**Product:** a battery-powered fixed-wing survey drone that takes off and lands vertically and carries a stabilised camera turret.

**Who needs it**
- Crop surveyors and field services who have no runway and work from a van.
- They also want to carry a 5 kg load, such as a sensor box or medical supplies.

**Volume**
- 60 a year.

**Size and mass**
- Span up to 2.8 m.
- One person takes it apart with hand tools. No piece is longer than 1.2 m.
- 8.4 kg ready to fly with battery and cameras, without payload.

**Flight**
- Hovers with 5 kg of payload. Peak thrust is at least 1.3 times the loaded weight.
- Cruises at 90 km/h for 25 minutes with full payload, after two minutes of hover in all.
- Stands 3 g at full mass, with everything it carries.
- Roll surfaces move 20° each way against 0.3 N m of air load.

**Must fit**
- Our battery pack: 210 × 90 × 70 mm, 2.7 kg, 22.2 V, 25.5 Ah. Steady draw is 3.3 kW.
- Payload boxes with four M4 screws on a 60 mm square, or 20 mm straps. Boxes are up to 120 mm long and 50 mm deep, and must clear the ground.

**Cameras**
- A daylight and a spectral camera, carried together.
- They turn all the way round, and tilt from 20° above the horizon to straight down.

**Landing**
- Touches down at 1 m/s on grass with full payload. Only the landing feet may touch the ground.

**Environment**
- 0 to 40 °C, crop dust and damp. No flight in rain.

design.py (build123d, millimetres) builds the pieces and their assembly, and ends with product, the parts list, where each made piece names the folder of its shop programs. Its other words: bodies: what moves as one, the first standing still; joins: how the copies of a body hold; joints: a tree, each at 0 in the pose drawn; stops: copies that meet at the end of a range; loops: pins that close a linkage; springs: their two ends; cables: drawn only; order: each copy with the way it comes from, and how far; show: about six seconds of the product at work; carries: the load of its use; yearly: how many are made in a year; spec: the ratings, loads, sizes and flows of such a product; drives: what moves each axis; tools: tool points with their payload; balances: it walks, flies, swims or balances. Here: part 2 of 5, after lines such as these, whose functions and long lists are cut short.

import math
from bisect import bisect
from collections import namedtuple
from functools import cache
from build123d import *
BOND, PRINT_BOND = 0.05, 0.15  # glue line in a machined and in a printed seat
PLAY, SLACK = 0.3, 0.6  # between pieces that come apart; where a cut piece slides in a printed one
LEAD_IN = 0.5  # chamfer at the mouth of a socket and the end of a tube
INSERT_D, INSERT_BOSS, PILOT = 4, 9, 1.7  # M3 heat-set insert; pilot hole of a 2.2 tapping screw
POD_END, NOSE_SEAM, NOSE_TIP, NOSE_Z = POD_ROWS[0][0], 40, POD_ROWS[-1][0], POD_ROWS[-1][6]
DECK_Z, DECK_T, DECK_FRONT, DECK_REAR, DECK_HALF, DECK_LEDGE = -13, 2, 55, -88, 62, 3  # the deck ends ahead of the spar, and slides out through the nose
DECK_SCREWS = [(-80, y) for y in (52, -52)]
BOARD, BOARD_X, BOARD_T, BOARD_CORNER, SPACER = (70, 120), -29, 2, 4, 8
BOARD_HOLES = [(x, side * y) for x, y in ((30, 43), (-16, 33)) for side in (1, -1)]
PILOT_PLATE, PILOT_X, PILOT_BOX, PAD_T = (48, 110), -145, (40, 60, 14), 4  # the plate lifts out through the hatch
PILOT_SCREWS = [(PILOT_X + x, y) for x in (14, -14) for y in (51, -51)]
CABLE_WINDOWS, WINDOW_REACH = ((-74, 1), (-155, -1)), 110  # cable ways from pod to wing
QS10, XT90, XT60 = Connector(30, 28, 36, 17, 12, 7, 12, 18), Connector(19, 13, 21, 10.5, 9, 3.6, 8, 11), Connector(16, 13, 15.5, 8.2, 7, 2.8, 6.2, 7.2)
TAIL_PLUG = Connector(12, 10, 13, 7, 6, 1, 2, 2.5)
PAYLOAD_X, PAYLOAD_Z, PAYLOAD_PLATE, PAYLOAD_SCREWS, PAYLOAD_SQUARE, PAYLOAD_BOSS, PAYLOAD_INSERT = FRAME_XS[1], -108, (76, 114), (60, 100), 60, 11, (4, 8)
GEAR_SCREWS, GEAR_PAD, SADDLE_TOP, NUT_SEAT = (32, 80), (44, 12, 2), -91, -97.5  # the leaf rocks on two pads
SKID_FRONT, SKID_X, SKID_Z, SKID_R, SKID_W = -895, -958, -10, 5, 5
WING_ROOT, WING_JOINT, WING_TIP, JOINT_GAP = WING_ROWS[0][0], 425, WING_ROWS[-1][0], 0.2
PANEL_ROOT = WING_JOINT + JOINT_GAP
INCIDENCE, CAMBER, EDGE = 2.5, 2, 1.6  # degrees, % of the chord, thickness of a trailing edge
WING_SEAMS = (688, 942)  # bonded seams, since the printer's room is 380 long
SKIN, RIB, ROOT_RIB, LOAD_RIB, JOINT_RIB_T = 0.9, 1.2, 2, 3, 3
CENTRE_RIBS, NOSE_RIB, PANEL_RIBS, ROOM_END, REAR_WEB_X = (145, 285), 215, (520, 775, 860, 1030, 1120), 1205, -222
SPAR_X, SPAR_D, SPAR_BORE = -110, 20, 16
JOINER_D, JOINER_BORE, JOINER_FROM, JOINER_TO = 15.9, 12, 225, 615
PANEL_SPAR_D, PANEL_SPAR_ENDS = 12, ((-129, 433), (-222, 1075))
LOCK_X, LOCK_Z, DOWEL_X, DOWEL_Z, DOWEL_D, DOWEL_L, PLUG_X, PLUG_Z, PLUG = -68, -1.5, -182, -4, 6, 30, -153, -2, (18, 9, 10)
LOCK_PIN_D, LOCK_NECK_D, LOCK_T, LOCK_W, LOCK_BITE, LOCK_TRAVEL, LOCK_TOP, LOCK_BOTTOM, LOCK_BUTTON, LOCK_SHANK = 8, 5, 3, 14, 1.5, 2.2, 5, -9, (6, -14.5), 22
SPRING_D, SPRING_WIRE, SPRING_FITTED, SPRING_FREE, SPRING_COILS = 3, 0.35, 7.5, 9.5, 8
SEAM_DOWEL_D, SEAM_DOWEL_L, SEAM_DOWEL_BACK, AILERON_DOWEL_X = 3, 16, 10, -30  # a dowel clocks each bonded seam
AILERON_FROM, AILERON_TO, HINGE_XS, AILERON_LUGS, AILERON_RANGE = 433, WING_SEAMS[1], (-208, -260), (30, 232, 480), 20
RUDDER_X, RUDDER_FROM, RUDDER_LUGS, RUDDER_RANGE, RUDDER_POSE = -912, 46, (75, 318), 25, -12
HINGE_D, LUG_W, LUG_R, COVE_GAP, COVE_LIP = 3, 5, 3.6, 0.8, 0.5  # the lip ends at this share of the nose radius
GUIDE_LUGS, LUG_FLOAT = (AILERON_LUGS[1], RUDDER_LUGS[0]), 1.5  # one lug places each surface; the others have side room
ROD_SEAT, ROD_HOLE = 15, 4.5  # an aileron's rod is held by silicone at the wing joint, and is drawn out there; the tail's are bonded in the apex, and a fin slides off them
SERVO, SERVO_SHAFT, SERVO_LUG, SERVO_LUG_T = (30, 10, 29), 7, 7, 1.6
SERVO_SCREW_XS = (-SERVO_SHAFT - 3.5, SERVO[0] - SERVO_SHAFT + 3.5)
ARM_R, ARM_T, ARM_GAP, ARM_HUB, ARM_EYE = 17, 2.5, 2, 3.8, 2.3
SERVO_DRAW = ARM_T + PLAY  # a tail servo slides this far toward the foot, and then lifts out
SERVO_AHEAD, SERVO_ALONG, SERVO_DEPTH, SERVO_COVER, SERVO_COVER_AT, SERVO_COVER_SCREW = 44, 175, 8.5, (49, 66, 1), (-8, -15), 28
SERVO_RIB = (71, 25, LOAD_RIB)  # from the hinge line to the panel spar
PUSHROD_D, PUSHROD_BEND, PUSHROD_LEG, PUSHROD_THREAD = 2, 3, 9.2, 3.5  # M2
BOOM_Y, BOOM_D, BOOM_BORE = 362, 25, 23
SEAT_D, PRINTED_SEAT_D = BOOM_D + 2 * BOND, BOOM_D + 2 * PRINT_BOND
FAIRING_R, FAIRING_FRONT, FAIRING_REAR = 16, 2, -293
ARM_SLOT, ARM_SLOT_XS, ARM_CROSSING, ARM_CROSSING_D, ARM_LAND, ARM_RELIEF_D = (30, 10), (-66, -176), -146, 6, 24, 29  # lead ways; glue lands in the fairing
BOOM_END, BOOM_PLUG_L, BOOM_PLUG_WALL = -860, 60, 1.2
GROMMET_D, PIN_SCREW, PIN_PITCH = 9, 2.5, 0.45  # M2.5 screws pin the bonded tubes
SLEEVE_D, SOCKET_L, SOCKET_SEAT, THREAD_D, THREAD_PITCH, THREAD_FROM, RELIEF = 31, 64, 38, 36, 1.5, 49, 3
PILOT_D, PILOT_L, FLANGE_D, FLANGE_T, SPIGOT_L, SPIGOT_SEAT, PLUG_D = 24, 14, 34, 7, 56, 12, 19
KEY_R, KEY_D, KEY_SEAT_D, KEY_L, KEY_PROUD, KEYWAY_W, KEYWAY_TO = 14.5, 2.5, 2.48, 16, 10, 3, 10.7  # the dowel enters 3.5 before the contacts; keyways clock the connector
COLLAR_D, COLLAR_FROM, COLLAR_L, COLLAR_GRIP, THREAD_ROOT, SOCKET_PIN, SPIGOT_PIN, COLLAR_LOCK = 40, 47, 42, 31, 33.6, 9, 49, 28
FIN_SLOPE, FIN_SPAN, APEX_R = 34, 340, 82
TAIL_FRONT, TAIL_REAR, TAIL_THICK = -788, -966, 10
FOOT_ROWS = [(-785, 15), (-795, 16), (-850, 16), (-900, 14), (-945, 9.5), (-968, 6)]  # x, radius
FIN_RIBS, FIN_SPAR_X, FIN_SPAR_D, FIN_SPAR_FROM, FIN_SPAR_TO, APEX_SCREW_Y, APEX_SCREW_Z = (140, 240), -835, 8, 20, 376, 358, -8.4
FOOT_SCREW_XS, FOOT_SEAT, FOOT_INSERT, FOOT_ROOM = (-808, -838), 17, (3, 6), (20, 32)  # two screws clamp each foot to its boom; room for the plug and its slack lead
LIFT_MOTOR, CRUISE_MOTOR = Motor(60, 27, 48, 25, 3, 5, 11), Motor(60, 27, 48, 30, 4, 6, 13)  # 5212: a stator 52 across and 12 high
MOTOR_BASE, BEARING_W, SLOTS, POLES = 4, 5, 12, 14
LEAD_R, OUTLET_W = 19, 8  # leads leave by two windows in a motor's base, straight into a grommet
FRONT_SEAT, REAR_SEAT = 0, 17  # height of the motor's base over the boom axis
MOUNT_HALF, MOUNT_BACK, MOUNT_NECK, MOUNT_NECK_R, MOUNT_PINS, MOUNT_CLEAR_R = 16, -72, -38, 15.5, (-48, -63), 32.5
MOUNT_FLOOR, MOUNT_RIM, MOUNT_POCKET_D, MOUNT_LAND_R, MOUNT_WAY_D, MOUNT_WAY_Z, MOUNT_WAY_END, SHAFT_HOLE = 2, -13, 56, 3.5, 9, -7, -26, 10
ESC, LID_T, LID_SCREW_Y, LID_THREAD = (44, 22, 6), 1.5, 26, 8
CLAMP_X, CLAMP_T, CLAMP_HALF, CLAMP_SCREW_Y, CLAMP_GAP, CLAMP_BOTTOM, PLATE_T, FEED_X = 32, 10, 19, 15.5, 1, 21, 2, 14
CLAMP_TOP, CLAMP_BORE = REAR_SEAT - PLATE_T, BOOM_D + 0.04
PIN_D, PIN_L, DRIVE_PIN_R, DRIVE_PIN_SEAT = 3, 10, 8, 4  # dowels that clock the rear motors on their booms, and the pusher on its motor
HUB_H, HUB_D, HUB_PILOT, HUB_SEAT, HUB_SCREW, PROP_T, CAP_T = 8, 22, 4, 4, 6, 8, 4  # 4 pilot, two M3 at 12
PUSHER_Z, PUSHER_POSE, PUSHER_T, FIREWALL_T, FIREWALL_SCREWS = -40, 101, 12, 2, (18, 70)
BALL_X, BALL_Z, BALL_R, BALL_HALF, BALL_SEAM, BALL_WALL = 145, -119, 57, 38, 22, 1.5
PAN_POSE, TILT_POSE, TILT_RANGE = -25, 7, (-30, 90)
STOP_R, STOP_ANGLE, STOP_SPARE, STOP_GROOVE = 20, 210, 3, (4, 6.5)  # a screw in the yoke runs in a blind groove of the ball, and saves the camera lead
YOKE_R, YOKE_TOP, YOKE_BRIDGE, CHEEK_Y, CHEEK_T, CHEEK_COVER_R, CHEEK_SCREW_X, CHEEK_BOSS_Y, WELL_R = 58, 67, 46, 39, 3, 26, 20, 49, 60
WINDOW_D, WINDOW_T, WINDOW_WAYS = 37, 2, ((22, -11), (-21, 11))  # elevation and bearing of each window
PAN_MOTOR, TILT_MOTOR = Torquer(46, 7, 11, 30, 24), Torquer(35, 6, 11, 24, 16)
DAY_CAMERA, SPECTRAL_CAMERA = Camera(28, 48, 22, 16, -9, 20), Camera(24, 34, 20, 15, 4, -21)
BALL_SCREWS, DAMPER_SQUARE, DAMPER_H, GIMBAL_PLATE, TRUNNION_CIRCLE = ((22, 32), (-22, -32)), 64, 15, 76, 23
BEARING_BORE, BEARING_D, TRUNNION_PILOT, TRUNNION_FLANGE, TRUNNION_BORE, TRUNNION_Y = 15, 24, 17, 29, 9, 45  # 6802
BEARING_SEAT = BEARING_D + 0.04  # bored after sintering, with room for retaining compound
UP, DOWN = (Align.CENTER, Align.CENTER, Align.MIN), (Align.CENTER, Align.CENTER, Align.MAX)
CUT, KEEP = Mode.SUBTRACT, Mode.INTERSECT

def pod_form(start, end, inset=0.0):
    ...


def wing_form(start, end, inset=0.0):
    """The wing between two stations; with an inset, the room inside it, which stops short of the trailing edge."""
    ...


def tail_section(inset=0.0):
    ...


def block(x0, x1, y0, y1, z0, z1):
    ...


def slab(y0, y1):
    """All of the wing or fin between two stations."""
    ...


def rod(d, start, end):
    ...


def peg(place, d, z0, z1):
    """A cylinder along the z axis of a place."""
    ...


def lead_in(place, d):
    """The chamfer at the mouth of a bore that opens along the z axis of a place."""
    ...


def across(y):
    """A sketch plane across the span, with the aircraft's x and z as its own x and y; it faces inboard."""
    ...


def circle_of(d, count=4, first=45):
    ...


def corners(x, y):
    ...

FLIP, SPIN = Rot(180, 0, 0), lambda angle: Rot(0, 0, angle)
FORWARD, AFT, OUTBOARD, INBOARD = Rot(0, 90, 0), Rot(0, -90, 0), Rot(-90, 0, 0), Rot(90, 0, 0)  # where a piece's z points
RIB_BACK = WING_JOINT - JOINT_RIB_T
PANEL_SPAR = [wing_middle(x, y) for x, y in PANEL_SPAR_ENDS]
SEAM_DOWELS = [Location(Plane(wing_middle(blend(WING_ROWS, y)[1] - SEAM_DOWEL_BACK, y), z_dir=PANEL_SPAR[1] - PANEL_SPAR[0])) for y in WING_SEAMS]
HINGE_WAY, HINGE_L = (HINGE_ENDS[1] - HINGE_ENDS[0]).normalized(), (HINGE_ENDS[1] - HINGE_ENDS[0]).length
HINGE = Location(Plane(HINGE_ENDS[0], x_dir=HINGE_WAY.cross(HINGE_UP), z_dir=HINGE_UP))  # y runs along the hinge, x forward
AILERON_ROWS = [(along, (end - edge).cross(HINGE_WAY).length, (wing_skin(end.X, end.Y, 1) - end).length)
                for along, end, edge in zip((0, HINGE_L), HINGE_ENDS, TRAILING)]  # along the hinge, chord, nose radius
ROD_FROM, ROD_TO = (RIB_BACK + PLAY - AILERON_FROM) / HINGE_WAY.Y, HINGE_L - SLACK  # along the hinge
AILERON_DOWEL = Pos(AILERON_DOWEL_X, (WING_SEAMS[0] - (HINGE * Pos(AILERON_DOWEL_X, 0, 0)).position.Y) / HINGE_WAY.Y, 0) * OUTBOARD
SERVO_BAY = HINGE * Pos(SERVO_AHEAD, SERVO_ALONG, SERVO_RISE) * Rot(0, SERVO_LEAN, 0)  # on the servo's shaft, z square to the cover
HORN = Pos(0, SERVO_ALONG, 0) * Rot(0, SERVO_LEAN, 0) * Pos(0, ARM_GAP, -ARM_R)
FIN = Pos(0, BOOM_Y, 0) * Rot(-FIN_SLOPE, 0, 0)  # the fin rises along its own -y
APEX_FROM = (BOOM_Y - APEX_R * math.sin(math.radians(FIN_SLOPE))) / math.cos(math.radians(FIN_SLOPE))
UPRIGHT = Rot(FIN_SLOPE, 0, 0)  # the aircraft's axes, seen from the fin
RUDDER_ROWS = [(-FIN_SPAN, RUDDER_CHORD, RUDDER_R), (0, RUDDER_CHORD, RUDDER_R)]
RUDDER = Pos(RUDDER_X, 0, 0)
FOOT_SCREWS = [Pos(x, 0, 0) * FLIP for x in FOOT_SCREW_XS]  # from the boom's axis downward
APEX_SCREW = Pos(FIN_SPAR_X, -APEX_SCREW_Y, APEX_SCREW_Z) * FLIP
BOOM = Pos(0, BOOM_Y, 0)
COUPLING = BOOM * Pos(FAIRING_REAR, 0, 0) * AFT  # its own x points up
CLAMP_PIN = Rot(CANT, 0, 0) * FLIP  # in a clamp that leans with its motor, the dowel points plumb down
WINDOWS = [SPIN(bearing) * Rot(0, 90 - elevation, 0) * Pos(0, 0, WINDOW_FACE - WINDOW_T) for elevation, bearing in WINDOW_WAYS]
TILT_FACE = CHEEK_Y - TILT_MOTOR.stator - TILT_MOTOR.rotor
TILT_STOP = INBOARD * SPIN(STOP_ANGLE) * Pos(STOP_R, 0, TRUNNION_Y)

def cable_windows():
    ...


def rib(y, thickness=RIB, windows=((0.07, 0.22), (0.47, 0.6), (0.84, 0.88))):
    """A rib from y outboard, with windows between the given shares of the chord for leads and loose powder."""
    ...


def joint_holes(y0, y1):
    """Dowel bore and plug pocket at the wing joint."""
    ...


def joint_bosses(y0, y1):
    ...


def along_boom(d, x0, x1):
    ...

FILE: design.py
@cache
def make_centre_wing():
    lock_y0 = RIB_BACK - LOCK_T - SLACK
    with BuildPart() as room:
        add(wing_form(WING_ROOT - 1, WING_JOINT + 1, SKIN))
        # Root rib against the pod, spar sleeve, webs, ribs and bosses
        add(pod_form(POD_END, NOSE_SEAM, -PRINT_BOND - ROOT_RIB), mode=CUT)
        add([block(x - RIB / 2, x + RIB / 2, 0, RIB_BACK, -60, 60) for x in (SPAR_X, REAR_WEB_X)], mode=CUT)
        add(rod(SPAR_D + 2.6, (SPAR_X, 0, 0), (SPAR_X, RIB_BACK, 0)), mode=CUT)
        add([rib(y, windows=((0.09, 0.28), (0.53, 0.7), (0.86, 0.89))) for y in CENTRE_RIBS] + [rib(RIB_BACK - RIB, windows=((0.84, 0.88),))], mode=CUT)
        add(along_boom(2 * FAIRING_R - 0.6, FAIRING_REAR, FAIRING_FRONT), mode=CUT)
        add(joint_bosses(RIB_BACK - 9, RIB_BACK), mode=CUT)
        add(block(LOCK_X - 10, LOCK_X + 10, RIB_BACK - 6, RIB_BACK, -60, 60), mode=CUT)
        add(block(-32, 20, NOSE_RIB, NOSE_RIB + RIB, -60, 60), mode=CUT)
    with BuildPart() as fairing:
        add(along_boom(2 * FAIRING_R, FAIRING_REAR, FAIRING_FRONT))
        chamfer(fairing.edges().filter_by(GeomType.CIRCLE), 1.2)
    with BuildPart() as wing:
        add(wing_form(WING_ROOT, WING_JOINT))
        add(fairing.part)
        add(room.part, mode=CUT)
        add(pod_form(POD_END, NOSE_SEAM, -PRINT_BOND), mode=CUT)
        extrude(cable_windows(), -WINDOW_REACH, mode=CUT)
        add(rod(SPAR_D + 2 * PRINT_BOND, (SPAR_X, 0, 0), (SPAR_X, WING_JOINT, 0)), mode=CUT)
        # Bore of the boom, relieved between its three glue lands, and the ways of its leads
        add(along_boom(PRINTED_SEAT_D, FAIRING_REAR, FAIRING_FRONT), mode=CUT)
        add([along_boom(ARM_RELIEF_D, FAIRING_REAR + ARM_LAND, SPAR_X - ARM_LAND), along_boom(ARM_RELIEF_D, SPAR_X + ARM_LAND, FAIRING_FRONT - ARM_LAND)], mode=CUT)
        add([lead_in(BOOM * Pos(FAIRING_FRONT, 0, 0) * FORWARD, PRINTED_SEAT_D), lead_in(COUPLING, PRINTED_SEAT_D)], mode=CUT)
        with BuildSketch(across(BOOM_Y)):
            with Locations(*[(x, 0) for x in ARM_SLOT_XS]):
                SlotOverall(ARM_SLOT[0] + 2, ARM_SLOT[1] + 2)
        extrude(amount=FAIRING_R + 1, mode=CUT)
        add(peg(BOOM * Pos(ARM_CROSSING, 0, 0) * OUTBOARD, ARM_CROSSING_D + 4, -FAIRING_R - 1, FAIRING_R + 1), mode=CUT)
        # Powder leaves the bays ahead of and behind the fairing's far side here
        add(rod(8, (-90, RIB_BACK - 3, 0), (-90, WING_JOINT, 0)), mode=CUT)
        add([rod(7, (REAR_WEB_X - 2, y, -6.5), (REAR_WEB_X + 2, y, -6.5)) for y in (215, 320, 398)], mode=CUT)
        # Wing lock: pocket of plate, button and spring
        add(joint_holes(RIB_BACK - 10, WING_JOINT) + [rod(LOCK_PIN_D + SLACK, (LOCK_X, RIB_BACK - 8, LOCK_Z), (LOCK_X, WING_JOINT, LOCK_Z))], mode=CUT)
        with BuildSketch(across(lock_y0)):
            with Locations((LOCK_X, LOCK_Z + LOCK_BOTTOM)):
                Rectangle(LOCK_W + SLACK, LOCK_TOP - LOCK_BOTTOM + LOCK_TRAVEL, align=(Align.CENTER, Align.MIN))
                Rectangle(SPRING_D + SLACK, LOCK_TOP - LOCK_BOTTOM + SPRING_FITTED, align=(Align.CENTER, Align.MIN))
                Rectangle(LOCK_BUTTON[0] + SLACK, 10, align=(Align.CENTER, Align.MAX))
        extrude(amount=lock_y0 - WING_JOINT, mode=CUT)
    return wing.part


def flap_size(rows, along):
    (y0, chord0, r0), (y1, chord1, r1) = rows
    share = (along - y0) / (y1 - y0)
    return chord0 + share * (chord1 - chord0), r0 + share * (r1 - r0)


def flap_form(rows, y0, y1, inset=0.0):
    """A control surface about its hinge, the y axis: a round nose and two flanks to the trailing edge."""
    sections = []
    for y in (y0, y1):
        chord, r = flap_size(rows, y)
        lean = math.asin((r - EDGE / 2) / chord)
        r, back = r - inset, chord - (SKIN + 0.3) / math.tan(lean) * bool(inset) / 2
        top = Vector(-r * math.sin(lean), y, r * math.cos(lean))
        tail = Vector(-back, y, top.Z - (back + top.X) * math.tan(lean))
        under = lambda p: Vector(p.X, y, -p.Z)
        sections.append(Wire([Edge.make_three_point_arc(top, (r, y, 0), under(top)), Edge.make_line(under(top), under(tail)),
                              Edge.make_line(under(tail), tail), Edge.make_line(tail, top)]))
    return Solid.make_loft(sections, ruled=True)


def cove(rows, y0, y1, wall=0.0):
    """The room that a control surface swings in; with a wall, the rear spar round it as well."""
    sections = []
    for y in (y0, y1):
        r = flap_size(rows, y)[1]
        lip, r = COVE_LIP * r + wall, r + COVE_GAP + wall
        high = math.sqrt(r * r - lip * lip)
        path = [(lip, y, -high), (lip, y, -25), (-120, y, -25), (-120, y, 25), (lip, y, 25), (lip, y, high)]
        sections.append(Wire([Edge.make_three_point_arc(path[-1], (r, y, 0), path[0]), *(Edge.make_line(a, b) for a, b in zip(path, path[1:]))]))
    return Solid.make_loft(sections, ruled=True)


def lug(along):
    """A hinge lug that reaches aft from the rear spar."""
    return rod(2 * LUG_R, (0, along - LUG_W / 2, 0), (0, along + LUG_W / 2, 0)) + block(0, 15, along - LUG_W / 2, along + LUG_W / 2, -LUG_R, LUG_R)


def gusset(along):
    """Ties a hinge lug to both skins"""
    return block(0, 26, along - 1, along + 1, -30, 30)


def lug_slot(along, wall=0.0):
    half = (LUG_W + (PLAY if abs(along) in GUIDE_LUGS else LUG_FLOAT)) / 2 + wall
    return block(-LUG_R - 1 - wall, 15, along - half, along + half, -15, 15)


def dowel_seat(at, wider=2 * PRINT_BOND, deeper=PLAY):
    """The hole for a dowel across a seam, or the boss round it."""
    return peg(at, SEAM_DOWEL_D + wider, -SEAM_DOWEL_L / 2 - deeper, SEAM_DOWEL_L / 2 + deeper)


def wing_servo_screws():
    return [SERVO_BAY * Pos(-x, -SERVO[2] / 2, -SERVO_LUG_T / 2) * FLIP for x in SERVO_SCREW_XS]


def servo_rib():
    """Bridges an aileron servo, and ties its two posts to the rear spar and the panel spar"""
    with BuildPart() as web:
        with BuildSketch(across(-SERVO[2] / 2)):
            with Locations((-SERVO_AHEAD, SERVO_LUG_T)):
                Rectangle(*SERVO_RIB[:2], align=(Align.MIN, Align.MIN))
            with Locations((SERVO_SHAFT - SERVO[0] / 2, 0)):
                Rectangle(SERVO[0] + SERVO_LUG, SERVO[1] + 2 * SLACK, mode=CUT)
        extrude(amount=SERVO_RIB[2] / 2, both=True)
    return SERVO_BAY * web.part


SERVO_HATCH = SERVO_BAY * Pos(*SERVO_COVER_AT, -SERVO_DEPTH)


@cache
def outer_wing():
    """The whole outer panel, before it is parted into three sections."""
    face = PANEL_ROOT + JOINT_RIB_T
    (a, b), web = PANEL_SPAR, Vector(RIB / 2, 0, 0)
    a, b = a - (b - a).normalized() * 3, b + (b - a).normalized() * 2
    with BuildPart() as room:
        add(wing_form(WING_JOINT - 1, ROOM_END, SKIN))
        # Spar sleeves and web, ribs, rear spar and servo frame
        add(Solid.extrude(Face(Wire.make_polygon([p - Vector(0, 0, 40) for p in (a - web, a + web, b + web, b - web)])), (0, 0, 80)), mode=CUT)
        add([rod(PANEL_SPAR_D + 2.3, a, b), rod(JOINER_D + 2.6, (SPAR_X, face, 0), (SPAR_X, JOINER_TO + 2, 0))], mode=CUT)
        add([rib(y, windows=((0.08, 0.18), (0.51, 0.59)) if y < AILERON_TO else ((0.1, 0.16), (0.5, 0.72))) for y in PANEL_RIBS], mode=CUT)
        add([rib(y - RIB, 2 * RIB, ((0.09, 0.22), (0.51, 0.56))) for y in WING_SEAMS], mode=CUT)
        add(rib(face, RIB, ((0.06, 0.07),)), mode=CUT)
        spar_x = a.X + (b.X - a.X) * (JOINER_TO - a.Y) / (b.Y - a.Y)
        add([block(a.X - 2, SPAR_X + 2, face, face + 12, -40, 40), rib(JOINER_TO - 8, LOAD_RIB, ((0.07, 0.12),)) & block(spar_x, 100, 0, WING_TIP, -60, 60)], mode=CUT)
        add([HINGE * gusset(along) for along in AILERON_LUGS], mode=CUT)
        add([dowel_seat(at, 4, 1.2) for at in SEAM_DOWELS], mode=CUT)
        add((HINGE * cove(AILERON_ROWS, -30, HINGE_L + 30, RIB)) & slab(face, AILERON_TO), mode=CUT)
        add(joint_bosses(face, face + 9) + [rod(LOCK_PIN_D + 6, (LOCK_X, face, LOCK_Z), (LOCK_X, PANEL_ROOT + LOCK_SHANK + 2, LOCK_Z))], mode=CUT)
        add(SERVO_HATCH * block(-SERVO_COVER[0] / 2 - 1.5, SERVO_COVER[0] / 2 + 1.5, -SERVO_COVER[1] / 2 - 1.5, SERVO_COVER[1] / 2 + 1.5, -3, 2.6), mode=CUT)
        add([peg(SERVO_HATCH * Pos(12, side * SERVO_COVER_SCREW, 0), 6, 0, 8) for side in (1, -1)], mode=CUT)
        add([peg(at, 6, -30, -SERVO_LUG_T) for at in wing_servo_screws()] + [servo_rib()], mode=CUT)
    with BuildPart() as bay:
        add(HINGE * cove(AILERON_ROWS, -30, HINGE_L + 30))
        add(slab(AILERON_FROM, AILERON_TO), mode=KEEP)
        add([HINGE * lug(along) for along in AILERON_LUGS], mode=CUT)
    with BuildPart() as wing:
        add(wing_form(PANEL_ROOT, WING_TIP))
        add(room.part, mode=CUT)
        add(bay.part, mode=CUT)
        add([HINGE * rod(HINGE_D + 2 * PRINT_BOND, (0, ROD_FROM, 0), (0, ROD_TO + PLAY, 0)), *map(dowel_seat, SEAM_DOWELS)], mode=CUT)
        add([rod(PANEL_SPAR_D + 2 * PRINT_BOND, *PANEL_SPAR), rod(JOINER_D + 2 * PRINT_BOND, (SPAR_X, WING_JOINT, 0), (SPAR_X, JOINER_TO, 0))], mode=CUT)
        add(joint_holes(WING_JOINT, face + 10) + [rod(LOCK_PIN_D + 2 * PRINT_BOND, (LOCK_X, WING_JOINT, LOCK_Z), (LOCK_X, PANEL_ROOT + LOCK_SHANK, LOCK_Z))], mode=CUT)
        # Servo bay
        with BuildSketch(Plane(SERVO_HATCH).offset(SERVO_COVER[2])):
            RectangleRounded(SERVO_COVER[0] + 2 * PLAY, SERVO_COVER[1] + 2 * PLAY, 5 + PLAY)
        extrude(amount=-4, mode=CUT)
        with BuildSketch(Plane(SERVO_HATCH)):
            RectangleRounded(SERVO_COVER[0] - 4, 2 * SERVO_COVER_SCREW - 8, 2)
        extrude(amount=4, mode=CUT)
        add([peg(SERVO_HATCH * Pos(12, side * SERVO_COVER_SCREW, 0), PILOT, 0, 7) for side in (1, -1)], mode=CUT)
        add([peg(at, PILOT, -7.2, 0) for at in wing_servo_screws()], mode=CUT)
    return wing.part


@cache
def make_wing_section(number):
    """0 is the root section, 1 the middle and 2 the tip."""
    with BuildPart() as section:
        add(outer_wing())
        add(slab(*(WING_JOINT - 1, *WING_SEAMS, WING_TIP + 1)[number:number + 2]), mode=KEEP)
    return section.part


@cache
def make_aileron_half(number):
    """0 is the inner half, with the horn, and 1 the outer. They are bonded together on the wing's seam"""
    y0, y1 = (AILERON_FROM + 1, WING_SEAMS[0], AILERON_TO - 1)[number:number + 2]
    cut = lambda a, b: HINGE.inverse() * slab(a, b)
    with BuildPart() as room:
        add(flap_form(AILERON_ROWS, -20, HINGE_L + 20, SKIN))
        add(cut(y0 + 2, y1 - 2), mode=KEEP)
        add([lug_slot(along, 3) for along in AILERON_LUGS] + [dowel_seat(AILERON_DOWEL, 3, 1.2)], mode=CUT)
        add([block(-80, 20, along - RIB / 2, along + RIB / 2, -15, 15) for along in (100, HORN.position.Y + ARM_T / 2, 335, 410)], mode=CUT)
    with BuildPart() as aileron:
        add(flap_form(AILERON_ROWS, -20, HINGE_L + 20))
        add(cut(y0, y1), mode=KEEP)
        if number == 0:  # horn
            eye = HORN.position
            with BuildSketch(across(eye.Y)):
                Polygon((eye.X + 2.9, eye.Z), (0, -4), (-26, -2), (eye.X - 2.2, eye.Z - 2), align=None)
                with Locations((eye.X, eye.Z)):
                    Circle(3.1)
                    Circle(PUSHROD_D / 2 + 0.1, mode=CUT)
            extrude(amount=ARM_T, dir=(0, 1, 0))
        add(room.part, mode=CUT)
        add([lug_slot(along) for along in AILERON_LUGS] + [dowel_seat(AILERON_DOWEL)], mode=CUT)
        add([rod(d, (x, -20, 0), (x, HINGE_L + 20, 0)) for d, x in ((HINGE_D + PLAY, 0), (6, -16))], mode=CUT)  # hinge bore, way out for powder
    return aileron.part


# ---------------------------------------------------------------- tail

def fin_form(y0, y1, inset=0.0):
    return Solid.extrude(Pos(0, -y0, 0) * tail_section(inset), (0, y0 - y1, 0))


def fin_rib(y, thickness=RIB):
    with BuildPart() as web:
        add(slab(-y - thickness, -y))
        with BuildSketch(across(-y)):
            with Locations((FIN_SPAR_X + 23, 0), (FIN_SPAR_X - 35, 0)):
                SlotOverall(24, 7)
        extrude(amount=thickness, mode=CUT)
    return web.part


def tail_servo_screws():
    return [RUDDER * Pos(x, 1 - RUDDER_FROM + SERVO[2] / 2, SERVO_LUG_T / 2) for x in SERVO_SCREW_XS]


@cache
def make_fin():
    servo_x0, servo_y0 = RUDDER_X - SERVO_SHAFT, 1 - RUDDER_FROM + SERVO[2]
    with BuildPart() as foot:
        with BuildSketch():
            with BuildLine():
                Spline(*FOOT_ROWS)
                Polyline(FOOT_ROWS[-1], (FOOT_ROWS[-1][0], 0), (FOOT_ROWS[0][0], 0), FOOT_ROWS[0])
            make_face()
        revolve(axis=Axis.X)
    with BuildPart() as room:
        add(fin_form(FAIRING_R + 1, FIN_SPAN - RIB, SKIN))
        # Spar sleeve, ribs, rear spar and servo block
        add([fin_rib(y) for y in FIN_RIBS] + [RUDDER * gusset(-along) for along in RUDDER_LUGS], mode=CUT)
        add([rod(FIN_SPAR_D + 2.3, (FIN_SPAR_X, 0, 0), (FIN_SPAR_X, -FIN_SPAN, 0)), block(FIN_SPAR_X - RIB / 2, FIN_SPAR_X + RIB / 2, 0, -FIN_SPAN, -20, 20)], mode=CUT)
        add(RUDDER * cove(RUDDER_ROWS, -FIN_SPAN - 1, 0, RIB), mode=CUT)
        add(block(TAIL_REAR, servo_x0 + SERVO[0] + SERVO_LUG + 2, 0, -RUDDER_FROM - 2, -20, 20), mode=CUT)
    with BuildPart() as bay:
        add(RUDDER * cove(RUDDER_ROWS, -FIN_SPAN - 1, -RUDDER_FROM))
        add([RUDDER * lug(-along) for along in RUDDER_LUGS], mode=CUT)
    with BuildPart() as fin:
        add(fin_form(0, FIN_SPAN))
        add(Rot(90, 0, 0) * foot.part)
        add([peg(UPRIGHT * at, INSERT_BOSS, BOOM_D / 2, FOOT_SEAT) for at in FOOT_SCREWS] + [peg(at, 6, -8, -3) for at in tail_servo_screws()])
        add([room.part, bay.part], mode=CUT)
        add(RUDDER * rod(HINGE_D + 2 * PRINT_BOND, (0, -RUDDER_FROM - 5, 0), (0, -FIN_SPAN, 0)), mode=CUT)
        add(rod(FIN_SPAR_D + 2 * PRINT_BOND, (FIN_SPAR_X, -FIN_SPAR_FROM, 0), (FIN_SPAR_X, -FIN_SPAN, 0)), mode=CUT)
        add(slab(-FIN_SPAN - 1, -FIN_SPAN + 2) - fin_rib(FIN_SPAN - 2, 3), mode=CUT)
        # Boom socket with its screw holes, the chamber for the servo's plug and slack lead, and the skid's groove
        add([rod(PRINTED_SEAT_D, (FOOT_ROWS[0][0], 0, 0), (BOOM_END, 0, 0)), *(peg(UPRIGHT * at, 3.6, 0, FOOT_SEAT + 1) for at in FOOT_SCREWS)], mode=CUT)
        add(lead_in(Pos(FOOT_ROWS[0][0], 0, 0) * FORWARD, PRINTED_SEAT_D), mode=CUT)
        add(peg(Pos(BOOM_END, 0, 0) * AFT, FOOT_ROOM[0], 0, FOOT_ROOM[1]), mode=CUT)
        add(Solid.make_cone(FOOT_ROOM[0] / 2, 7.5, 26, Plane((BOOM_END - FOOT_ROOM[1], 0, 0), z_dir=(-1, 0, 0))), mode=CUT)
        add(rod(8, (RUDDER_X + 13, 0, 0), (RUDDER_X + 13, servo_y0 - 1, 0)), mode=CUT)
        add(UPRIGHT * skid_form(PRINT_BOND), mode=CUT)
        # Servo pocket with seats for its lugs, and room to draw its arm out of the ruddervator
        add(block(servo_x0 - PLAY, servo_x0 + SERVO[0] + PLAY, servo_y0 + SERVO_DRAW + PLAY, -RUDDER_FROM - 0.5, -20, 20), mode=CUT)
        add(block(RUDDER_X - ARM_R - ARM_EYE - SLACK, servo_x0, 1 - RUDDER_FROM - ARM_GAP + SERVO_DRAW + PLAY, -RUDDER_FROM - 0.5, -20, 20), mode=CUT)
        add(block(RUDDER_X, RUDDER_X + ARM_HUB + PLAY, -RUDDER_FROM, 1 - RUDDER_FROM - ARM_GAP - ARM_T - PLAY, 0, 20), mode=CUT)
        middle = servo_y0 - SERVO[2] / 2
        add(block(servo_x0 - SERVO_LUG - PLAY, servo_x0 + SERVO[0] + SERVO_LUG + PLAY, middle - 4 - PLAY, middle + 4 + SERVO_DRAW + PLAY, -SERVO_LUG_T / 2, 20), mode=CUT)
        add([peg(at, PILOT, -7.1, 0) for at in tail_servo_screws()], mode=CUT)
    return fin.part


def make_boom_end():
    """Bonded into a boom's rear end, along z: holds the servo's socket and the inserts of the foot screws"""
    d, bar = BOOM_BORE - 2 * PRINT_BOND, BOOM_BORE / 2 - PRINT_BOND - FOOT_INSERT[1] - 0.5
    with BuildPart() as end:
        with BuildSketch():
            Circle(d / 2 - BOOM_PLUG_WALL)
            with Locations((bar, 0)):
                Rectangle(d, INSERT_BOSS, align=(Align.MIN, Align.CENTER), mode=CUT)
        way = extrude(amount=BOOM_PLUG_L - TAIL_PLUG.socket_l, mode=Mode.PRIVATE)
        Cylinder(d / 2, BOOM_PLUG_L, align=UP)
        chamfer(end.edges().sort_by(Axis.Z)[-1], LEAD_IN)
        add(Pos(0, 0, TAIL_PLUG.socket_l) * way, mode=CUT)
        with BuildSketch():
            RectangleRounded(TAIL_PLUG.h + 2 * PRINT_BOND, TAIL_PLUG.w + 2 * PRINT_BOND, 2)
        extrude(amount=TAIL_PLUG.socket_l, mode=CUT)
        add([peg(Pos(0, 0, x - BOOM_END) * FORWARD, INSERT_D, 0, d) for x in FOOT_SCREW_XS], mode=CUT)
    return end.part


def skid_form(grow=0.0):
    with BuildPart() as skid:
        with BuildSketch(Plane.XZ):
            Polygon((SKID_FRONT + grow, -11), (SKID_X, SKID_Z + SKID_R), (SKID_X, SKID_Z - SKID_R), (SKID_FRONT + grow, SKID_Z - SKID_R), align=None)
            with Locations((SKID_X, SKID_Z)):
                Circle(SKID_R)
        extrude(amount=SKID_W / 2 + grow, both=True)
    return skid.part


def make_skid():
    with BuildPart() as skid:
        add(skid_form())
    return skid.part


def arm_outline(grow=0.0):
    with BuildSketch() as outline:
        Polygon((0, -ARM_HUB - grow), (ARM_R, -ARM_EYE - grow), (ARM_R, ARM_EYE + grow), (0, ARM_HUB + grow), align=None)
        Circle(ARM_HUB + grow)
        with Locations((ARM_R, 0)):
            Circle(ARM_EYE + grow)
    return outline.sketch


@cache
def make_ruddervator():
    start = -RUDDER_FROM + 1 - ARM_GAP
    with BuildPart() as room:
        add(flap_form(RUDDER_ROWS, -FIN_SPAN + 2.5, start - 5, SKIN))
        add([lug_slot(-along, 3) for along in RUDDER_LUGS], mode=CUT)
        add([block(-80, 20, -y - RIB, -y, -15, 15) for y in (155, 235)], mode=CUT)
    with BuildPart() as surface:
        add(flap_form(RUDDER_ROWS, -FIN_SPAN + 0.6, start))
        add(room.part, mode=CUT)
        add([lug_slot(-along) for along in RUDDER_LUGS], mode=CUT)
        add([rod(HINGE_D + PLAY, (0, start - 8, 0), (0, -FIN_SPAN, 0)), rod(5, (-13, start - 8, 0), (-13, -FIN_SPAN, 0))], mode=CUT)
        with BuildSketch(across(start)):  # pocket that the servo arm is keyed in
            add(arm_outline(PRINT_BOND), rotation=180)
            Rectangle(10, 2 * (ARM_HUB + PRINT_BOND), align=(Align.MIN, Align.CENTER))
        extrude(amount=ARM_T + BOND, mode=CUT)
    return surface.part


def apex_form(start, inset=0.0):
    bend = Solid.revolve(Pos(0, -APEX_FROM, 0) * tail_section(inset), 2 * FIN_SLOPE, Axis((0, -APEX_FROM, -APEX_R), (1, 0, 0)))
    straight = FIN * fin_form(start, APEX_FROM, inset)
    return (FIN * bend).fuse(straight, straight.mirror(Plane.XZ))


def make_tail_apex():
    pair = lambda solid: [FIN * solid, (FIN * solid).mirror(Plane.XZ)]
    with BuildPart() as room:
        add(apex_form(FIN_SPAN + RIB, SKIN))
        add(pair(rod(FIN_SPAR_D + 4, (FIN_SPAR_X, -FIN_SPAN, 0), (FIN_SPAR_X, -FIN_SPAR_TO - 2, 0))), mode=CUT)
        add(pair(block(FIN_SPAR_X - 1, FIN_SPAR_X + 1, -FIN_SPAN, -FIN_SPAR_TO - 2, -20, 20)), mode=CUT)
        add(pair(peg(APEX_SCREW, 6, -20, 2)) + pair(RUDDER * block(-3.5, 3.5, -FIN_SPAN, -FIN_SPAN - ROD_SEAT - 2, -20, 20)), mode=CUT)
    with BuildPart() as apex:
        add(apex_form(FIN_SPAN))
        add(room.part, mode=CUT)
        add(pair(rod(FIN_SPAR_D + 2 * PRINT_BOND, (FIN_SPAR_X, -FIN_SPAN + 1, 0), (FIN_SPAR_X, -FIN_SPAR_TO, 0))), mode=CUT)
        add(pair(slab(-FIN_SPAN - 2, -FIN_SPAN + 1) - fin_rib(FIN_SPAN - 1, 3)), mode=CUT)
        # A screw passes through each fin spar, and the hinge rods end in blind holes
        add(pair(peg(APEX_SCREW, 4.8, 0, 3) + peg(APEX_SCREW, PILOT, -16.5, 0)), mode=CUT)
        add(pair(RUDDER * rod(HINGE_D + 2 * PRINT_BOND, (0, -FIN_SPAN + 1, 0), (0, -FIN_SPAN - ROD_SEAT - PLAY, 0))), mode=CUT)
    return apex.part


# ---------------------------------------------------------------- gimbal shells

def capsule(r):
    """The yoke's outer form: a drum with a half ball under it."""
    with BuildPart() as form:
        with BuildSketch(Plane.XZ):
            with BuildLine():
                Polyline((r, 0), (r, YOKE_TOP), (0, YOKE_TOP), (0, -r))
                RadiusArc((0, -r), (r, 0), -r)
            make_face()
        revolve(axis=Axis.Z)
    return form.part


def ball_room(cheek, bridge):
    """The slot in the yoke that the ball turns in, grown by the walls of cheek and bridge."""
    dome = Solid.make_sphere(BALL_R + 1.5 + bridge, angle1=48, angle2=90)
    return block(-70, 70, -CHEEK_Y - cheek, CHEEK_Y + cheek, -70, YOKE_BRIDGE + bridge) + (dome & block(-70, 70, -70, 70, YOKE_BRIDGE + bridge - 1, 70))


def make_yoke():
    sides = (OUTBOARD, INBOARD)
    with BuildPart() as room:
        add(capsule(YOKE_R - BALL_WALL))
        add(ball_room(CHEEK_T, BALL_WALL), mode=CUT)
        add(peg(Pos(), PAN_MOTOR.rotor_circle + 10, YOKE_BRIDGE, YOKE_TOP), mode=CUT)
        add([peg(side * Pos(i * CHEEK_SCREW_X, 0, 0), 7, CHEEK_Y, CHEEK_BOSS_Y) for side in sides for i in (1, -1)], mode=CUT)
        add([peg(INBOARD, TRUNNION_FLANGE + 1, CHEEK_Y, TRUNNION_Y), peg(TILT_STOP, 7, CHEEK_Y - TRUNNION_Y, 0)], mode=CUT)
    with BuildPart() as yoke:
        add(capsule(YOKE_R))
        add(ball_room(0, 0), mode=CUT)
        add(room.part, mode=CUT)
        add([peg(side, 2 * CHEEK_COVER_R, CHEEK_BOSS_Y, 70) for side in sides], mode=CUT)
        add([peg(side * Pos(i * CHEEK_SCREW_X, 0, 0), PILOT, CHEEK_BOSS_Y - 6, 60) for side in sides for i in (1, -1)], mode=CUT)
        # Seats of the pan rotor, the tilt stator and the trunnion
        add(peg(Pos(), 14, YOKE_BRIDGE, YOKE_TOP), mode=CUT)
        for at in circle_of(PAN_MOTOR.rotor_circle):
            add([peg(Pos(at), 2.8, YOKE_BRIDGE, YOKE_TOP), peg(Pos(at), 5.2, YOKE_BRIDGE, YOKE_TOP - 4)], mode=CUT)
        add([peg(OUTBOARD * Pos(at), 2.8, CHEEK_Y, 50) for at in circle_of(TILT_MOTOR.stator_circle)], mode=CUT)
        add([peg(OUTBOARD, 12, CHEEK_Y, 50), peg(INBOARD, TRUNNION_PILOT + PLAY, CHEEK_Y, 50), peg(TILT_STOP, 2.3, CHEEK_Y - TRUNNION_Y, 1)], mode=CUT)
        add([peg(INBOARD * Pos(at), PILOT, CHEEK_Y, 50) for at in circle_of(TRUNNION_CIRCLE)], mode=CUT)
    return yoke.part


def make_cheek_cover():
    seats = [OUTBOARD * Pos(i * CHEEK_SCREW_X, 0, 0) for i in (1, -1)]
    with BuildPart() as cover:
        add(Rot(0, 0, 180) * capsule(YOKE_R))
        add(peg(OUTBOARD, 2 * (CHEEK_COVER_R - PLAY), CHEEK_BOSS_Y, 70), mode=KEEP)
        add(capsule(YOKE_R - BALL_WALL) - [peg(at, 8, CHEEK_BOSS_Y - 1, 70) for at in seats], mode=CUT)
        add([peg(at, 2.5, 40, 70) for at in seats], mode=CUT)
        add([peg(at, 4.8, CHEEK_BOSS_Y + 2, 70) for at in seats], mode=CUT)
    return cover.part


def ball_form(inset=0.0):
    return Solid.make_sphere(BALL_R - inset, Plane.XZ.rotated((0, 180, 0))) & block(-70, 70, inset - BALL_HALF, BALL_HALF - inset, -70, 70)


def ball_screws():
    return [Pos(BALL_SEAM, y, z) * AFT for y, z in BALL_SCREWS]


def camera_screws(camera):
    return [Pos(BALL_SEAM, camera.y + side * (camera.side / 2 + 4), camera.z) * AFT for side in (1, -1)]


def stop_groove(wall=0.0):
    width, depth = STOP_GROOVE
    with BuildPart() as groove:
        with BuildSketch(Plane(INBOARD).offset(BALL_HALF)):
            with BuildLine(mode=Mode.PRIVATE):
                way = CenterArc((0, 0), STOP_R, STOP_ANGLE + TILT_RANGE[0] - STOP_SPARE, TILT_RANGE[1] - TILT_RANGE[0] + 2 * STOP_SPARE)
            SlotArc(way, width + 2 * wall)
        extrude(amount=-depth - wall)
    return groove.part


def make_ball_back():
    with BuildPart() as room:
        add(ball_form(BALL_WALL))
        # Motor cup, bearing boss and screw tubes
        add([peg(OUTBOARD, TILT_MOTOR.d + 5, TILT_FACE - 2.5, 50), peg(INBOARD, BEARING_D + 6, BALL_HALF - BEARING_W - 1.5, 50)], mode=CUT)
        add([peg(at, 8, -1, 80) for at in ball_screws()] + [stop_groove(BALL_WALL)], mode=CUT)
    with BuildPart() as back:
        add(ball_form())
        add(room.part, mode=CUT)
        split(bisect_by=Plane.YZ.offset(BALL_SEAM), keep=Keep.BOTTOM)
        add([peg(OUTBOARD, TILT_MOTOR.d + 2, TILT_FACE, 50), peg(INBOARD, BEARING_SEAT, BALL_HALF - BEARING_W, 50), stop_groove()], mode=CUT)
        add(lead_in(INBOARD * Pos(0, 0, BALL_HALF), BEARING_D), mode=CUT)
        add([peg(INBOARD, BEARING_D - 2, 25, 50)] + [peg(OUTBOARD * Pos(at), 2.8, 10, 30) for at in circle_of(TILT_MOTOR.rotor_circle)], mode=CUT)
        add([peg(at, 2.5, -1, 80) for at in ball_screws()], mode=CUT)
        add([peg(at, 5.4, 4, 80) for at in ball_screws()], mode=CUT)
    return back.part


def make_ball_front():
    cameras = (DAY_CAMERA, SPECTRAL_CAMERA)
    screws = ball_screws() + [at for camera in cameras for at in camera_screws(camera)]
    rim = math.sqrt((BALL_R - BALL_WALL) ** 2 - BALL_SEAM ** 2) - 0.2
    with BuildPart() as room:
        add(ball_form(BALL_WALL))
        split(bisect_by=Plane.YZ.offset(BALL_SEAM + 2))
        add([peg(at, WINDOW_D + 3, -2, 10) for at in WINDOWS] + [peg(at, 6, -7.5, 0) for at in screws], mode=CUT)
    with BuildPart() as front:
        add(ball_form())
        split(bisect_by=Plane.YZ.offset(BALL_SEAM))
        add(room.part, mode=CUT)
        with BuildSketch(Plane.YZ.offset(BALL_SEAM)):  # locating lips
            Circle(rim)
            Circle(rim - 1.4, mode=CUT)
            Rectangle(50, 120, mode=KEEP)
        extrude(amount=-2)
        with Locations(*WINDOWS):
            Cylinder(WINDOW_D / 2 + PRINT_BOND, 10, align=UP, mode=CUT)
            Cylinder(WINDOW_D / 2 - 2, 6, mode=CUT)
        add([peg(at, WINDOW_D + 6, WINDOW_T, 10) for at in WINDOWS], mode=CUT)
        add([peg(Pos(BALL_SEAM, camera.y, camera.z) * FORWARD, camera.lens_d + PLAY, -1, 3) for camera in cameras], mode=CUT)
        add([peg(at, PILOT, -6.5, 1) for at in screws], mode=CUT)
    return front.part


# ---------------------------------------------------------------- turned pieces

def turned(*points):
    """Half of a round piece's section, from its radii and heights."""
    return Plane.XZ * Face(Wire.make_polygon(points))

def keyway(z0, z1, play=0.0):
    """The keyway of a coupling half, or with play the key on its connector."""
    return block(PLUG_D / 2 - 1, KEYWAY_TO - play, play - KEYWAY_W / 2, KEYWAY_W / 2 - play, z0, z1)


def make_coupling_socket():
    sleeve, thread, root = SLEEVE_D / 2, THREAD_D / 2, THREAD_ROOT / 2
    with BuildPart() as socket:
        revolve(turned((SEAT_D / 2 + 0.5, 0), (sleeve - 0.5, 0), (sleeve, 0.5), (sleeve, SOCKET_SEAT - 4), (COLLAR_D / 2 - 1, SOCKET_SEAT),
                       (COLLAR_D / 2 - 1, THREAD_FROM - RELIEF), (root, THREAD_FROM - RELIEF), (root, THREAD_FROM), (thread, THREAD_FROM),
                       (thread, SOCKET_L - 1), (thread - 1, SOCKET_L), (PILOT_D / 2 + 0.5, SOCKET_L), (PILOT_D / 2, SOCKET_L - 0.5),
                       (PILOT_D / 2, SOCKET_L - PILOT_L - 0.5), (PLUG_D / 2, SOCKET_L - PILOT_L - 0.5), (PLUG_D / 2, SOCKET_SEAT),
                       (SEAT_D / 2, SOCKET_SEAT), (SEAT_D / 2, 0.5)), Axis.Z)
        with Locations((KEY_R, 0, SOCKET_L)):  # takes the dowel that clocks the boom
            CounterSinkHole(KEY_D / 2 + BOND, KEY_D / 2 + PLAY, KEY_PROUD + 1, 90)
        add([peg(Pos(0, 0, SOCKET_PIN) * AFT, PIN_SCREW, 0, 20), keyway(SOCKET_SEAT, SOCKET_L - PILOT_L)], mode=CUT)
    return socket.part


def make_coupling_spigot():
    sleeve, pilot = SLEEVE_D / 2, PILOT_D / 2 - 0.02
    with BuildPart() as spigot:
        revolve(turned((PLUG_D / 2, -PILOT_L), (pilot - 1, -PILOT_L), (pilot, 2 - PILOT_L), (pilot, 0), (FLANGE_D / 2, 0), (FLANGE_D / 2, FLANGE_T),
                       (sleeve, FLANGE_T), (sleeve, SPIGOT_L - 1), (sleeve - 1, SPIGOT_L), (SEAT_D / 2 + 0.5, SPIGOT_L), (SEAT_D / 2, SPIGOT_L - 0.5),
                       (SEAT_D / 2, SPIGOT_SEAT), (PLUG_D / 2, SPIGOT_SEAT)), Axis.Z)
        with Locations(Pos(KEY_R, 0, 0) * FLIP):
            Hole(KEY_SEAT_D / 2, KEY_L - KEY_PROUD)  # an undersize reamer, for the dowel's press fit
        add([peg(Pos(0, 0, SPIGOT_PIN) * AFT, PIN_SCREW, 0, 20), keyway(-PILOT_L, SPIGOT_SEAT)], mode=CUT)
    return spigot.part


COLLAR_SHOULDER = SOCKET_L + FLANGE_T - COLLAR_FROM


def make_collar():
    outer, thread, neck = COLLAR_D / 2, THREAD_D / 2, (SLEEVE_D + PLAY) / 2
    with BuildPart() as collar:
        revolve(turned((thread, 0), (outer - 0.5, 0), (outer, 0.5), (outer, COLLAR_GRIP), (neck + 1.5, COLLAR_L), (neck, COLLAR_L), (neck, COLLAR_SHOULDER),
                       (thread + 0.3, COLLAR_SHOULDER), (thread + 0.3, COLLAR_SHOULDER - RELIEF), (thread, COLLAR_SHOULDER - RELIEF)), Axis.Z)
        add(peg(Pos(0, 0, COLLAR_LOCK) * AFT, 3, 0, COLLAR_D), mode=CUT)  # a set screw keeps it from shaking loose
    return collar.part


LOCK_NECK = PANEL_ROOT - RIB_BACK


def make_lock_pin():
    """Bonded into the outer wing; z runs inboard from the wing's root"""
    r, neck, far = LOCK_PIN_D / 2, LOCK_NECK_D / 2, LOCK_NECK + LOCK_T + PLAY
    with BuildPart() as pin:
        revolve(turned((0, -LOCK_SHANK), (r - 0.5, -LOCK_SHANK), (r, 0.5 - LOCK_SHANK), (r, LOCK_NECK), (neck, LOCK_NECK), (neck, far), (r, far),
                       (r, far + 2), (1.5, far + 7), (0, far + 7)), Axis.Z)
    return pin.part


def make_propeller_hub():
    r, pilot = HUB_D / 2, HUB_PILOT / 2 - 0.02
    with BuildPart() as hub:
        revolve(turned((HUB_PILOT / 2, 0), (r + 2, 0), (r + 2, 2), (r, 5), (r, HUB_H), (pilot, HUB_H),
                       (pilot, HUB_H + 5.5), (pilot - 0.5, HUB_H + 6), (0, HUB_H + 6), (0, HUB_SEAT), (HUB_PILOT / 2, HUB_SEAT)), Axis.Z)
        with Locations((HUB_SCREW, 0), (-HUB_SCREW, 0)):
            Hole(1.6)
    return hub.part


def make_propeller_cap():
    r = HUB_D / 2
    with BuildPart() as cap:
        revolve(turned((0, 0), (r, 0), (r, CAP_T - 1.5), (r - 1.5, CAP_T), (0, CAP_T)), Axis.Z)
        with Locations((HUB_SCREW, 0), (-HUB_SCREW, 0)):
            Hole(1.6)
    return cap.part


TRUNNION_STEP = TRUNNION_Y - BALL_HALF


def make_trunnion():
    """Carries the ball's bearing and passes the camera lead; z runs inward from the flange"""
    journal, end = BEARING_BORE / 2 + 0.005, TRUNNION_STEP + BEARING_W
    with BuildPart() as trunnion:
        revolve(turned((TRUNNION_BORE / 2, -PLATE_T), (TRUNNION_FLANGE / 2, -PLATE_T), (TRUNNION_FLANGE / 2, 0), (TRUNNION_PILOT / 2, 0),
                       (TRUNNION_PILOT / 2, TRUNNION_STEP), (journal, TRUNNION_STEP), (journal, end - 0.4), (journal - 0.4, end), (TRUNNION_BORE / 2, end)), Axis.Z)
        with Locations(*circle_of(TRUNNION_CIRCLE)):
            Hole(1.25)
    return trunnion.part


# ---------------------------------------------------------------- milled pieces

def front_mount_outline():
    with BuildSketch() as outline:
        Circle(LIFT_MOTOR.d / 2)
        Rectangle(-MOUNT_BACK, 2 * MOUNT_HALF, align=(Align.MAX, Align.CENTER))
        fillet(outline.vertices().filter_by_position(Axis.X, -LIFT_MOTOR.d / 2, -1), 10)
    return outline.sketch


def mount_pocket():
    """The room for the lift controller, with a land for each screw of its plate."""
    with BuildSketch() as pocket:
        Circle(MOUNT_POCKET_D / 2)
        with Locations((0, LID_SCREW_Y), (0, -LID_SCREW_Y)):
            Circle(MOUNT_LAND_R, mode=CUT)
        fillet(pocket.vertices().filter_by_position(Axis.X, -2 * MOUNT_LAND_R, 2 * MOUNT_LAND_R), 6.5)
    return pocket.sketch


def make_front_mount():
    with BuildPart() as mount:
        extrude(front_mount_outline(), MOUNT_HALF, both=True)
        add([peg(Pos(), 2 * MOUNT_CLEAR_R, FRONT_SEAT, MOUNT_HALF), peg(Pos(), 2 * MOUNT_CLEAR_R, -MOUNT_HALF, MOUNT_RIM)], mode=CUT)
        extrude(Pos(0, 0, MOUNT_RIM) * mount_pocket(), FRONT_SEAT - MOUNT_FLOOR - MOUNT_RIM, mode=CUT)
        with BuildSketch(Plane.YZ.offset(MOUNT_NECK)):
            Rectangle(4 * MOUNT_HALF, 4 * MOUNT_HALF)
            Circle(MOUNT_NECK_R, mode=CUT)
            Circle(SEAT_D / 2)
        extrude(amount=MOUNT_BACK - MOUNT_NECK, mode=CUT)
        add(lead_in(Pos(MOUNT_BACK, 0, 0) * AFT, SEAT_D), mode=CUT)
        add(rod(MOUNT_WAY_D, (MOUNT_NECK, 0, MOUNT_WAY_Z), (MOUNT_WAY_END, 0, MOUNT_WAY_Z)), mode=CUT)  # the feed passes under the seat
        add([rod(PIN_SCREW, (x, -20, 0), (x, 20, 0)) for x in MOUNT_PINS], mode=CUT)
        Hole(SHAFT_HOLE / 2)
        with Locations((LEAD_R, 0)):
            Hole(GROMMET_D / 2)
        with Locations(*circle_of(LIFT_MOTOR.bolt_circle)):
            Hole(1.7)
        with Locations(*[Pos(0, side * LID_SCREW_Y, MOUNT_RIM) * FLIP for side in (1, -1)]):
            Hole(PIN_SCREW / 2, LID_THREAD)
    return mount.part


def clamp_outline():
    with BuildSketch() as outline:
        with Locations((0, CLAMP_TOP)):
            RectangleRounded(2 * CLAMP_HALF, CLAMP_TOP + CLAMP_BOTTOM, 1.5, align=(Align.CENTER, Align.MAX))
        Circle(CLAMP_BORE / 2, mode=CUT)
    return outline.sketch


def make_boom_clamp():
    with BuildPart() as clamp:
        extrude(Plane.YZ * clamp_outline(), CLAMP_T / 2, both=True)
        chamfer(clamp.edges().filter_by(GeomType.CIRCLE).filter_by(lambda edge: edge.radius > CLAMP_T), LEAD_IN)
        Box(CLAMP_T, CLAMP_HALF, CLAMP_GAP, align=(Align.CENTER, Align.MIN, Align.CENTER), mode=CUT)  # the slit that the screw draws shut
        with Locations((0, CLAMP_SCREW_Y), (0, -CLAMP_SCREW_Y)):
            Hole(1.6)
        add(peg(CLAMP_PIN, PIN_D, 0, CLAMP_BOTTOM + 1), mode=CUT)
    return clamp.part


def make_deck():
    """Carries power board, radio and airspeed sensor over the battery"""
    with BuildPart() as deck:
        with BuildSketch() as outline:
            with Locations((DECK_FRONT, 0)):
                Rectangle(DECK_FRONT - DECK_REAR, 2 * DECK_HALF, align=(Align.MAX, Align.CENTER))
                Rectangle(DECK_FRONT - BOARD_X - BOARD[0] / 2, QS10.w + 6, align=(Align.MAX, Align.CENTER), mode=CUT)
            fillet(outline.vertices(), 6)
            with Locations((BOARD_X - 12, 0)):
                RectangleRounded(70, 52, 8, mode=CUT)
            with Locations(*DECK_SCREWS, *[(BOARD_X + x, y) for x, y in BOARD_HOLES]):
                Circle(1.6, mode=CUT)
        extrude(amount=DECK_T)
    return deck.part


def make_autopilot_plate():
    """Carries the autopilot"""
    with BuildPart() as plate:
        with BuildSketch():
            RectangleRounded(*PILOT_PLATE, 8)
            with Locations(*[(x - PILOT_X, y) for x, y in PILOT_SCREWS]):
                Circle(1.6, mode=CUT)
        extrude(amount=DECK_T)
    return plate.part


def make_servo_cover():
    """Closes the aileron servo's bay"""
    with BuildPart() as cover:
        with BuildSketch():
            RectangleRounded(*SERVO_COVER[:2], 5)
            for side in (1, -1):  # a slot for each hand, so that both wings take the same cover
                with Locations((-SERVO_COVER_AT[0], side * (ARM_GAP + ARM_T / 2 - SERVO_COVER_AT[1]))):
                    SlotOverall(20, 5, mode=CUT)
                with Locations((12, side * SERVO_COVER_SCREW)):
                    Circle(1.25, mode=CUT)
        extrude(amount=SERVO_COVER[2])
    return cover.part


# ---------------------------------------------------------------- pieces cut by laser

def make_motor_plate():
    with BuildPart() as plate:
        with BuildSketch() as outline:
            Rectangle(2 * CLAMP_X + CLAMP_T + 2, 2 * CLAMP_HALF + 2)
            Circle(LIFT_MOTOR.base_d / 2 + 3)
            fillet(outline.vertices(), 4)
            Circle(SHAFT_HOLE / 2, mode=CUT)
            with Locations((0, LEAD_R), (0, -LEAD_R)):
                Circle(GROMMET_D / 2, mode=CUT)
            with Locations(*circle_of(LIFT_MOTOR.bolt_circle), *corners(2 * CLAMP_X, 2 * CLAMP_SCREW_Y)):
                Circle(1.7, mode=CUT)
        extrude(amount=PLATE_T)
    return plate.part


def make_firewall():
    with BuildPart() as plate:
        with BuildSketch() as outline:
            Rectangle(FIREWALL_SCREWS[0] + 10, FIREWALL_SCREWS[1] + 10)
            Circle(CRUISE_MOTOR.base_d / 2 + 2)
            fillet(outline.vertices(), 4)
            Circle(SHAFT_HOLE / 2, mode=CUT)
            with Locations((0, LEAD_R), (0, -LEAD_R)):
                Circle(GROMMET_D / 2, mode=CUT)
            with Locations(*circle_of(CRUISE_MOTOR.bolt_circle)):
                Circle(2.25, mode=CUT)
            with Locations(*corners(*FIREWALL_SCREWS)):
                Circle(1.7, mode=CUT)
        extrude(amount=FIREWALL_T)
    return plate.part


def make_gimbal_plate():
    """Hangs on four rubber mounts in the nose"""
    with BuildPart() as plate:
        with BuildSketch():
            RectangleRounded(GIMBAL_PLATE, GIMBAL_PLATE, 6)
            Circle(8, mode=CUT)
            with Locations(*corners(DAMPER_SQUARE, DAMPER_SQUARE)):
                Circle(1.7, mode=CUT)
            with Locations(*circle_of(PAN_MOTOR.stator_circle)):
                Circle(1.4, mode=CUT)
            with Locations((0, 30), (0, -30)):
                SlotOverall(40, 8, mode=CUT)
        extrude(amount=PLATE_T)
    return plate.part


def make_cooling_plate():
    """Carries a front lift controller, and closes its mount"""
    with BuildPart() as plate:
        with BuildSketch():
            Circle(LIFT_MOTOR.d / 2)
            with Locations((0, LID_SCREW_Y), (0, -LID_SCREW_Y)):
                Circle(1.4, mode=CUT)
        extrude(amount=LID_T)
    return plate.part


def make_payload_plate():
    """The hard point under the belly: four M4 on a 60 square, and two slots for a 20 strap"""
    with BuildPart() as plate:
        with BuildSketch():
            RectangleRounded(*PAYLOAD_PLATE, 8)
            RectangleRounded(PAYLOAD_SQUARE - 14, PAYLOAD_SQUARE + 10, 8, mode=CUT)
            with GridLocations(0, PAYLOAD_SCREWS[1] - 8, 1, 2):
                SlotOverall(26, 5, mode=CUT)
            with Locations(*corners(*PAYLOAD_SCREWS)):
                Circle(2.25, mode=CUT)
            with Locations(*corners(PAYLOAD_SQUARE, PAYLOAD_SQUARE)):
                Circle(2.7, mode=CUT)
        extrude(amount=PLATE_T)
    return plate.part


def make_gear_pad():
    """Lets the leaf rock on its saddle, and damps it"""
    with BuildPart() as pad:
        with BuildSketch():
            RectangleRounded(*GEAR_PAD[:2], 4)
            with GridLocations(GEAR_SCREWS[0], 0, 2, 1):
                Circle(2.1, mode=CUT)
        extrude(amount=GEAR_PAD[2])
    return pad.part
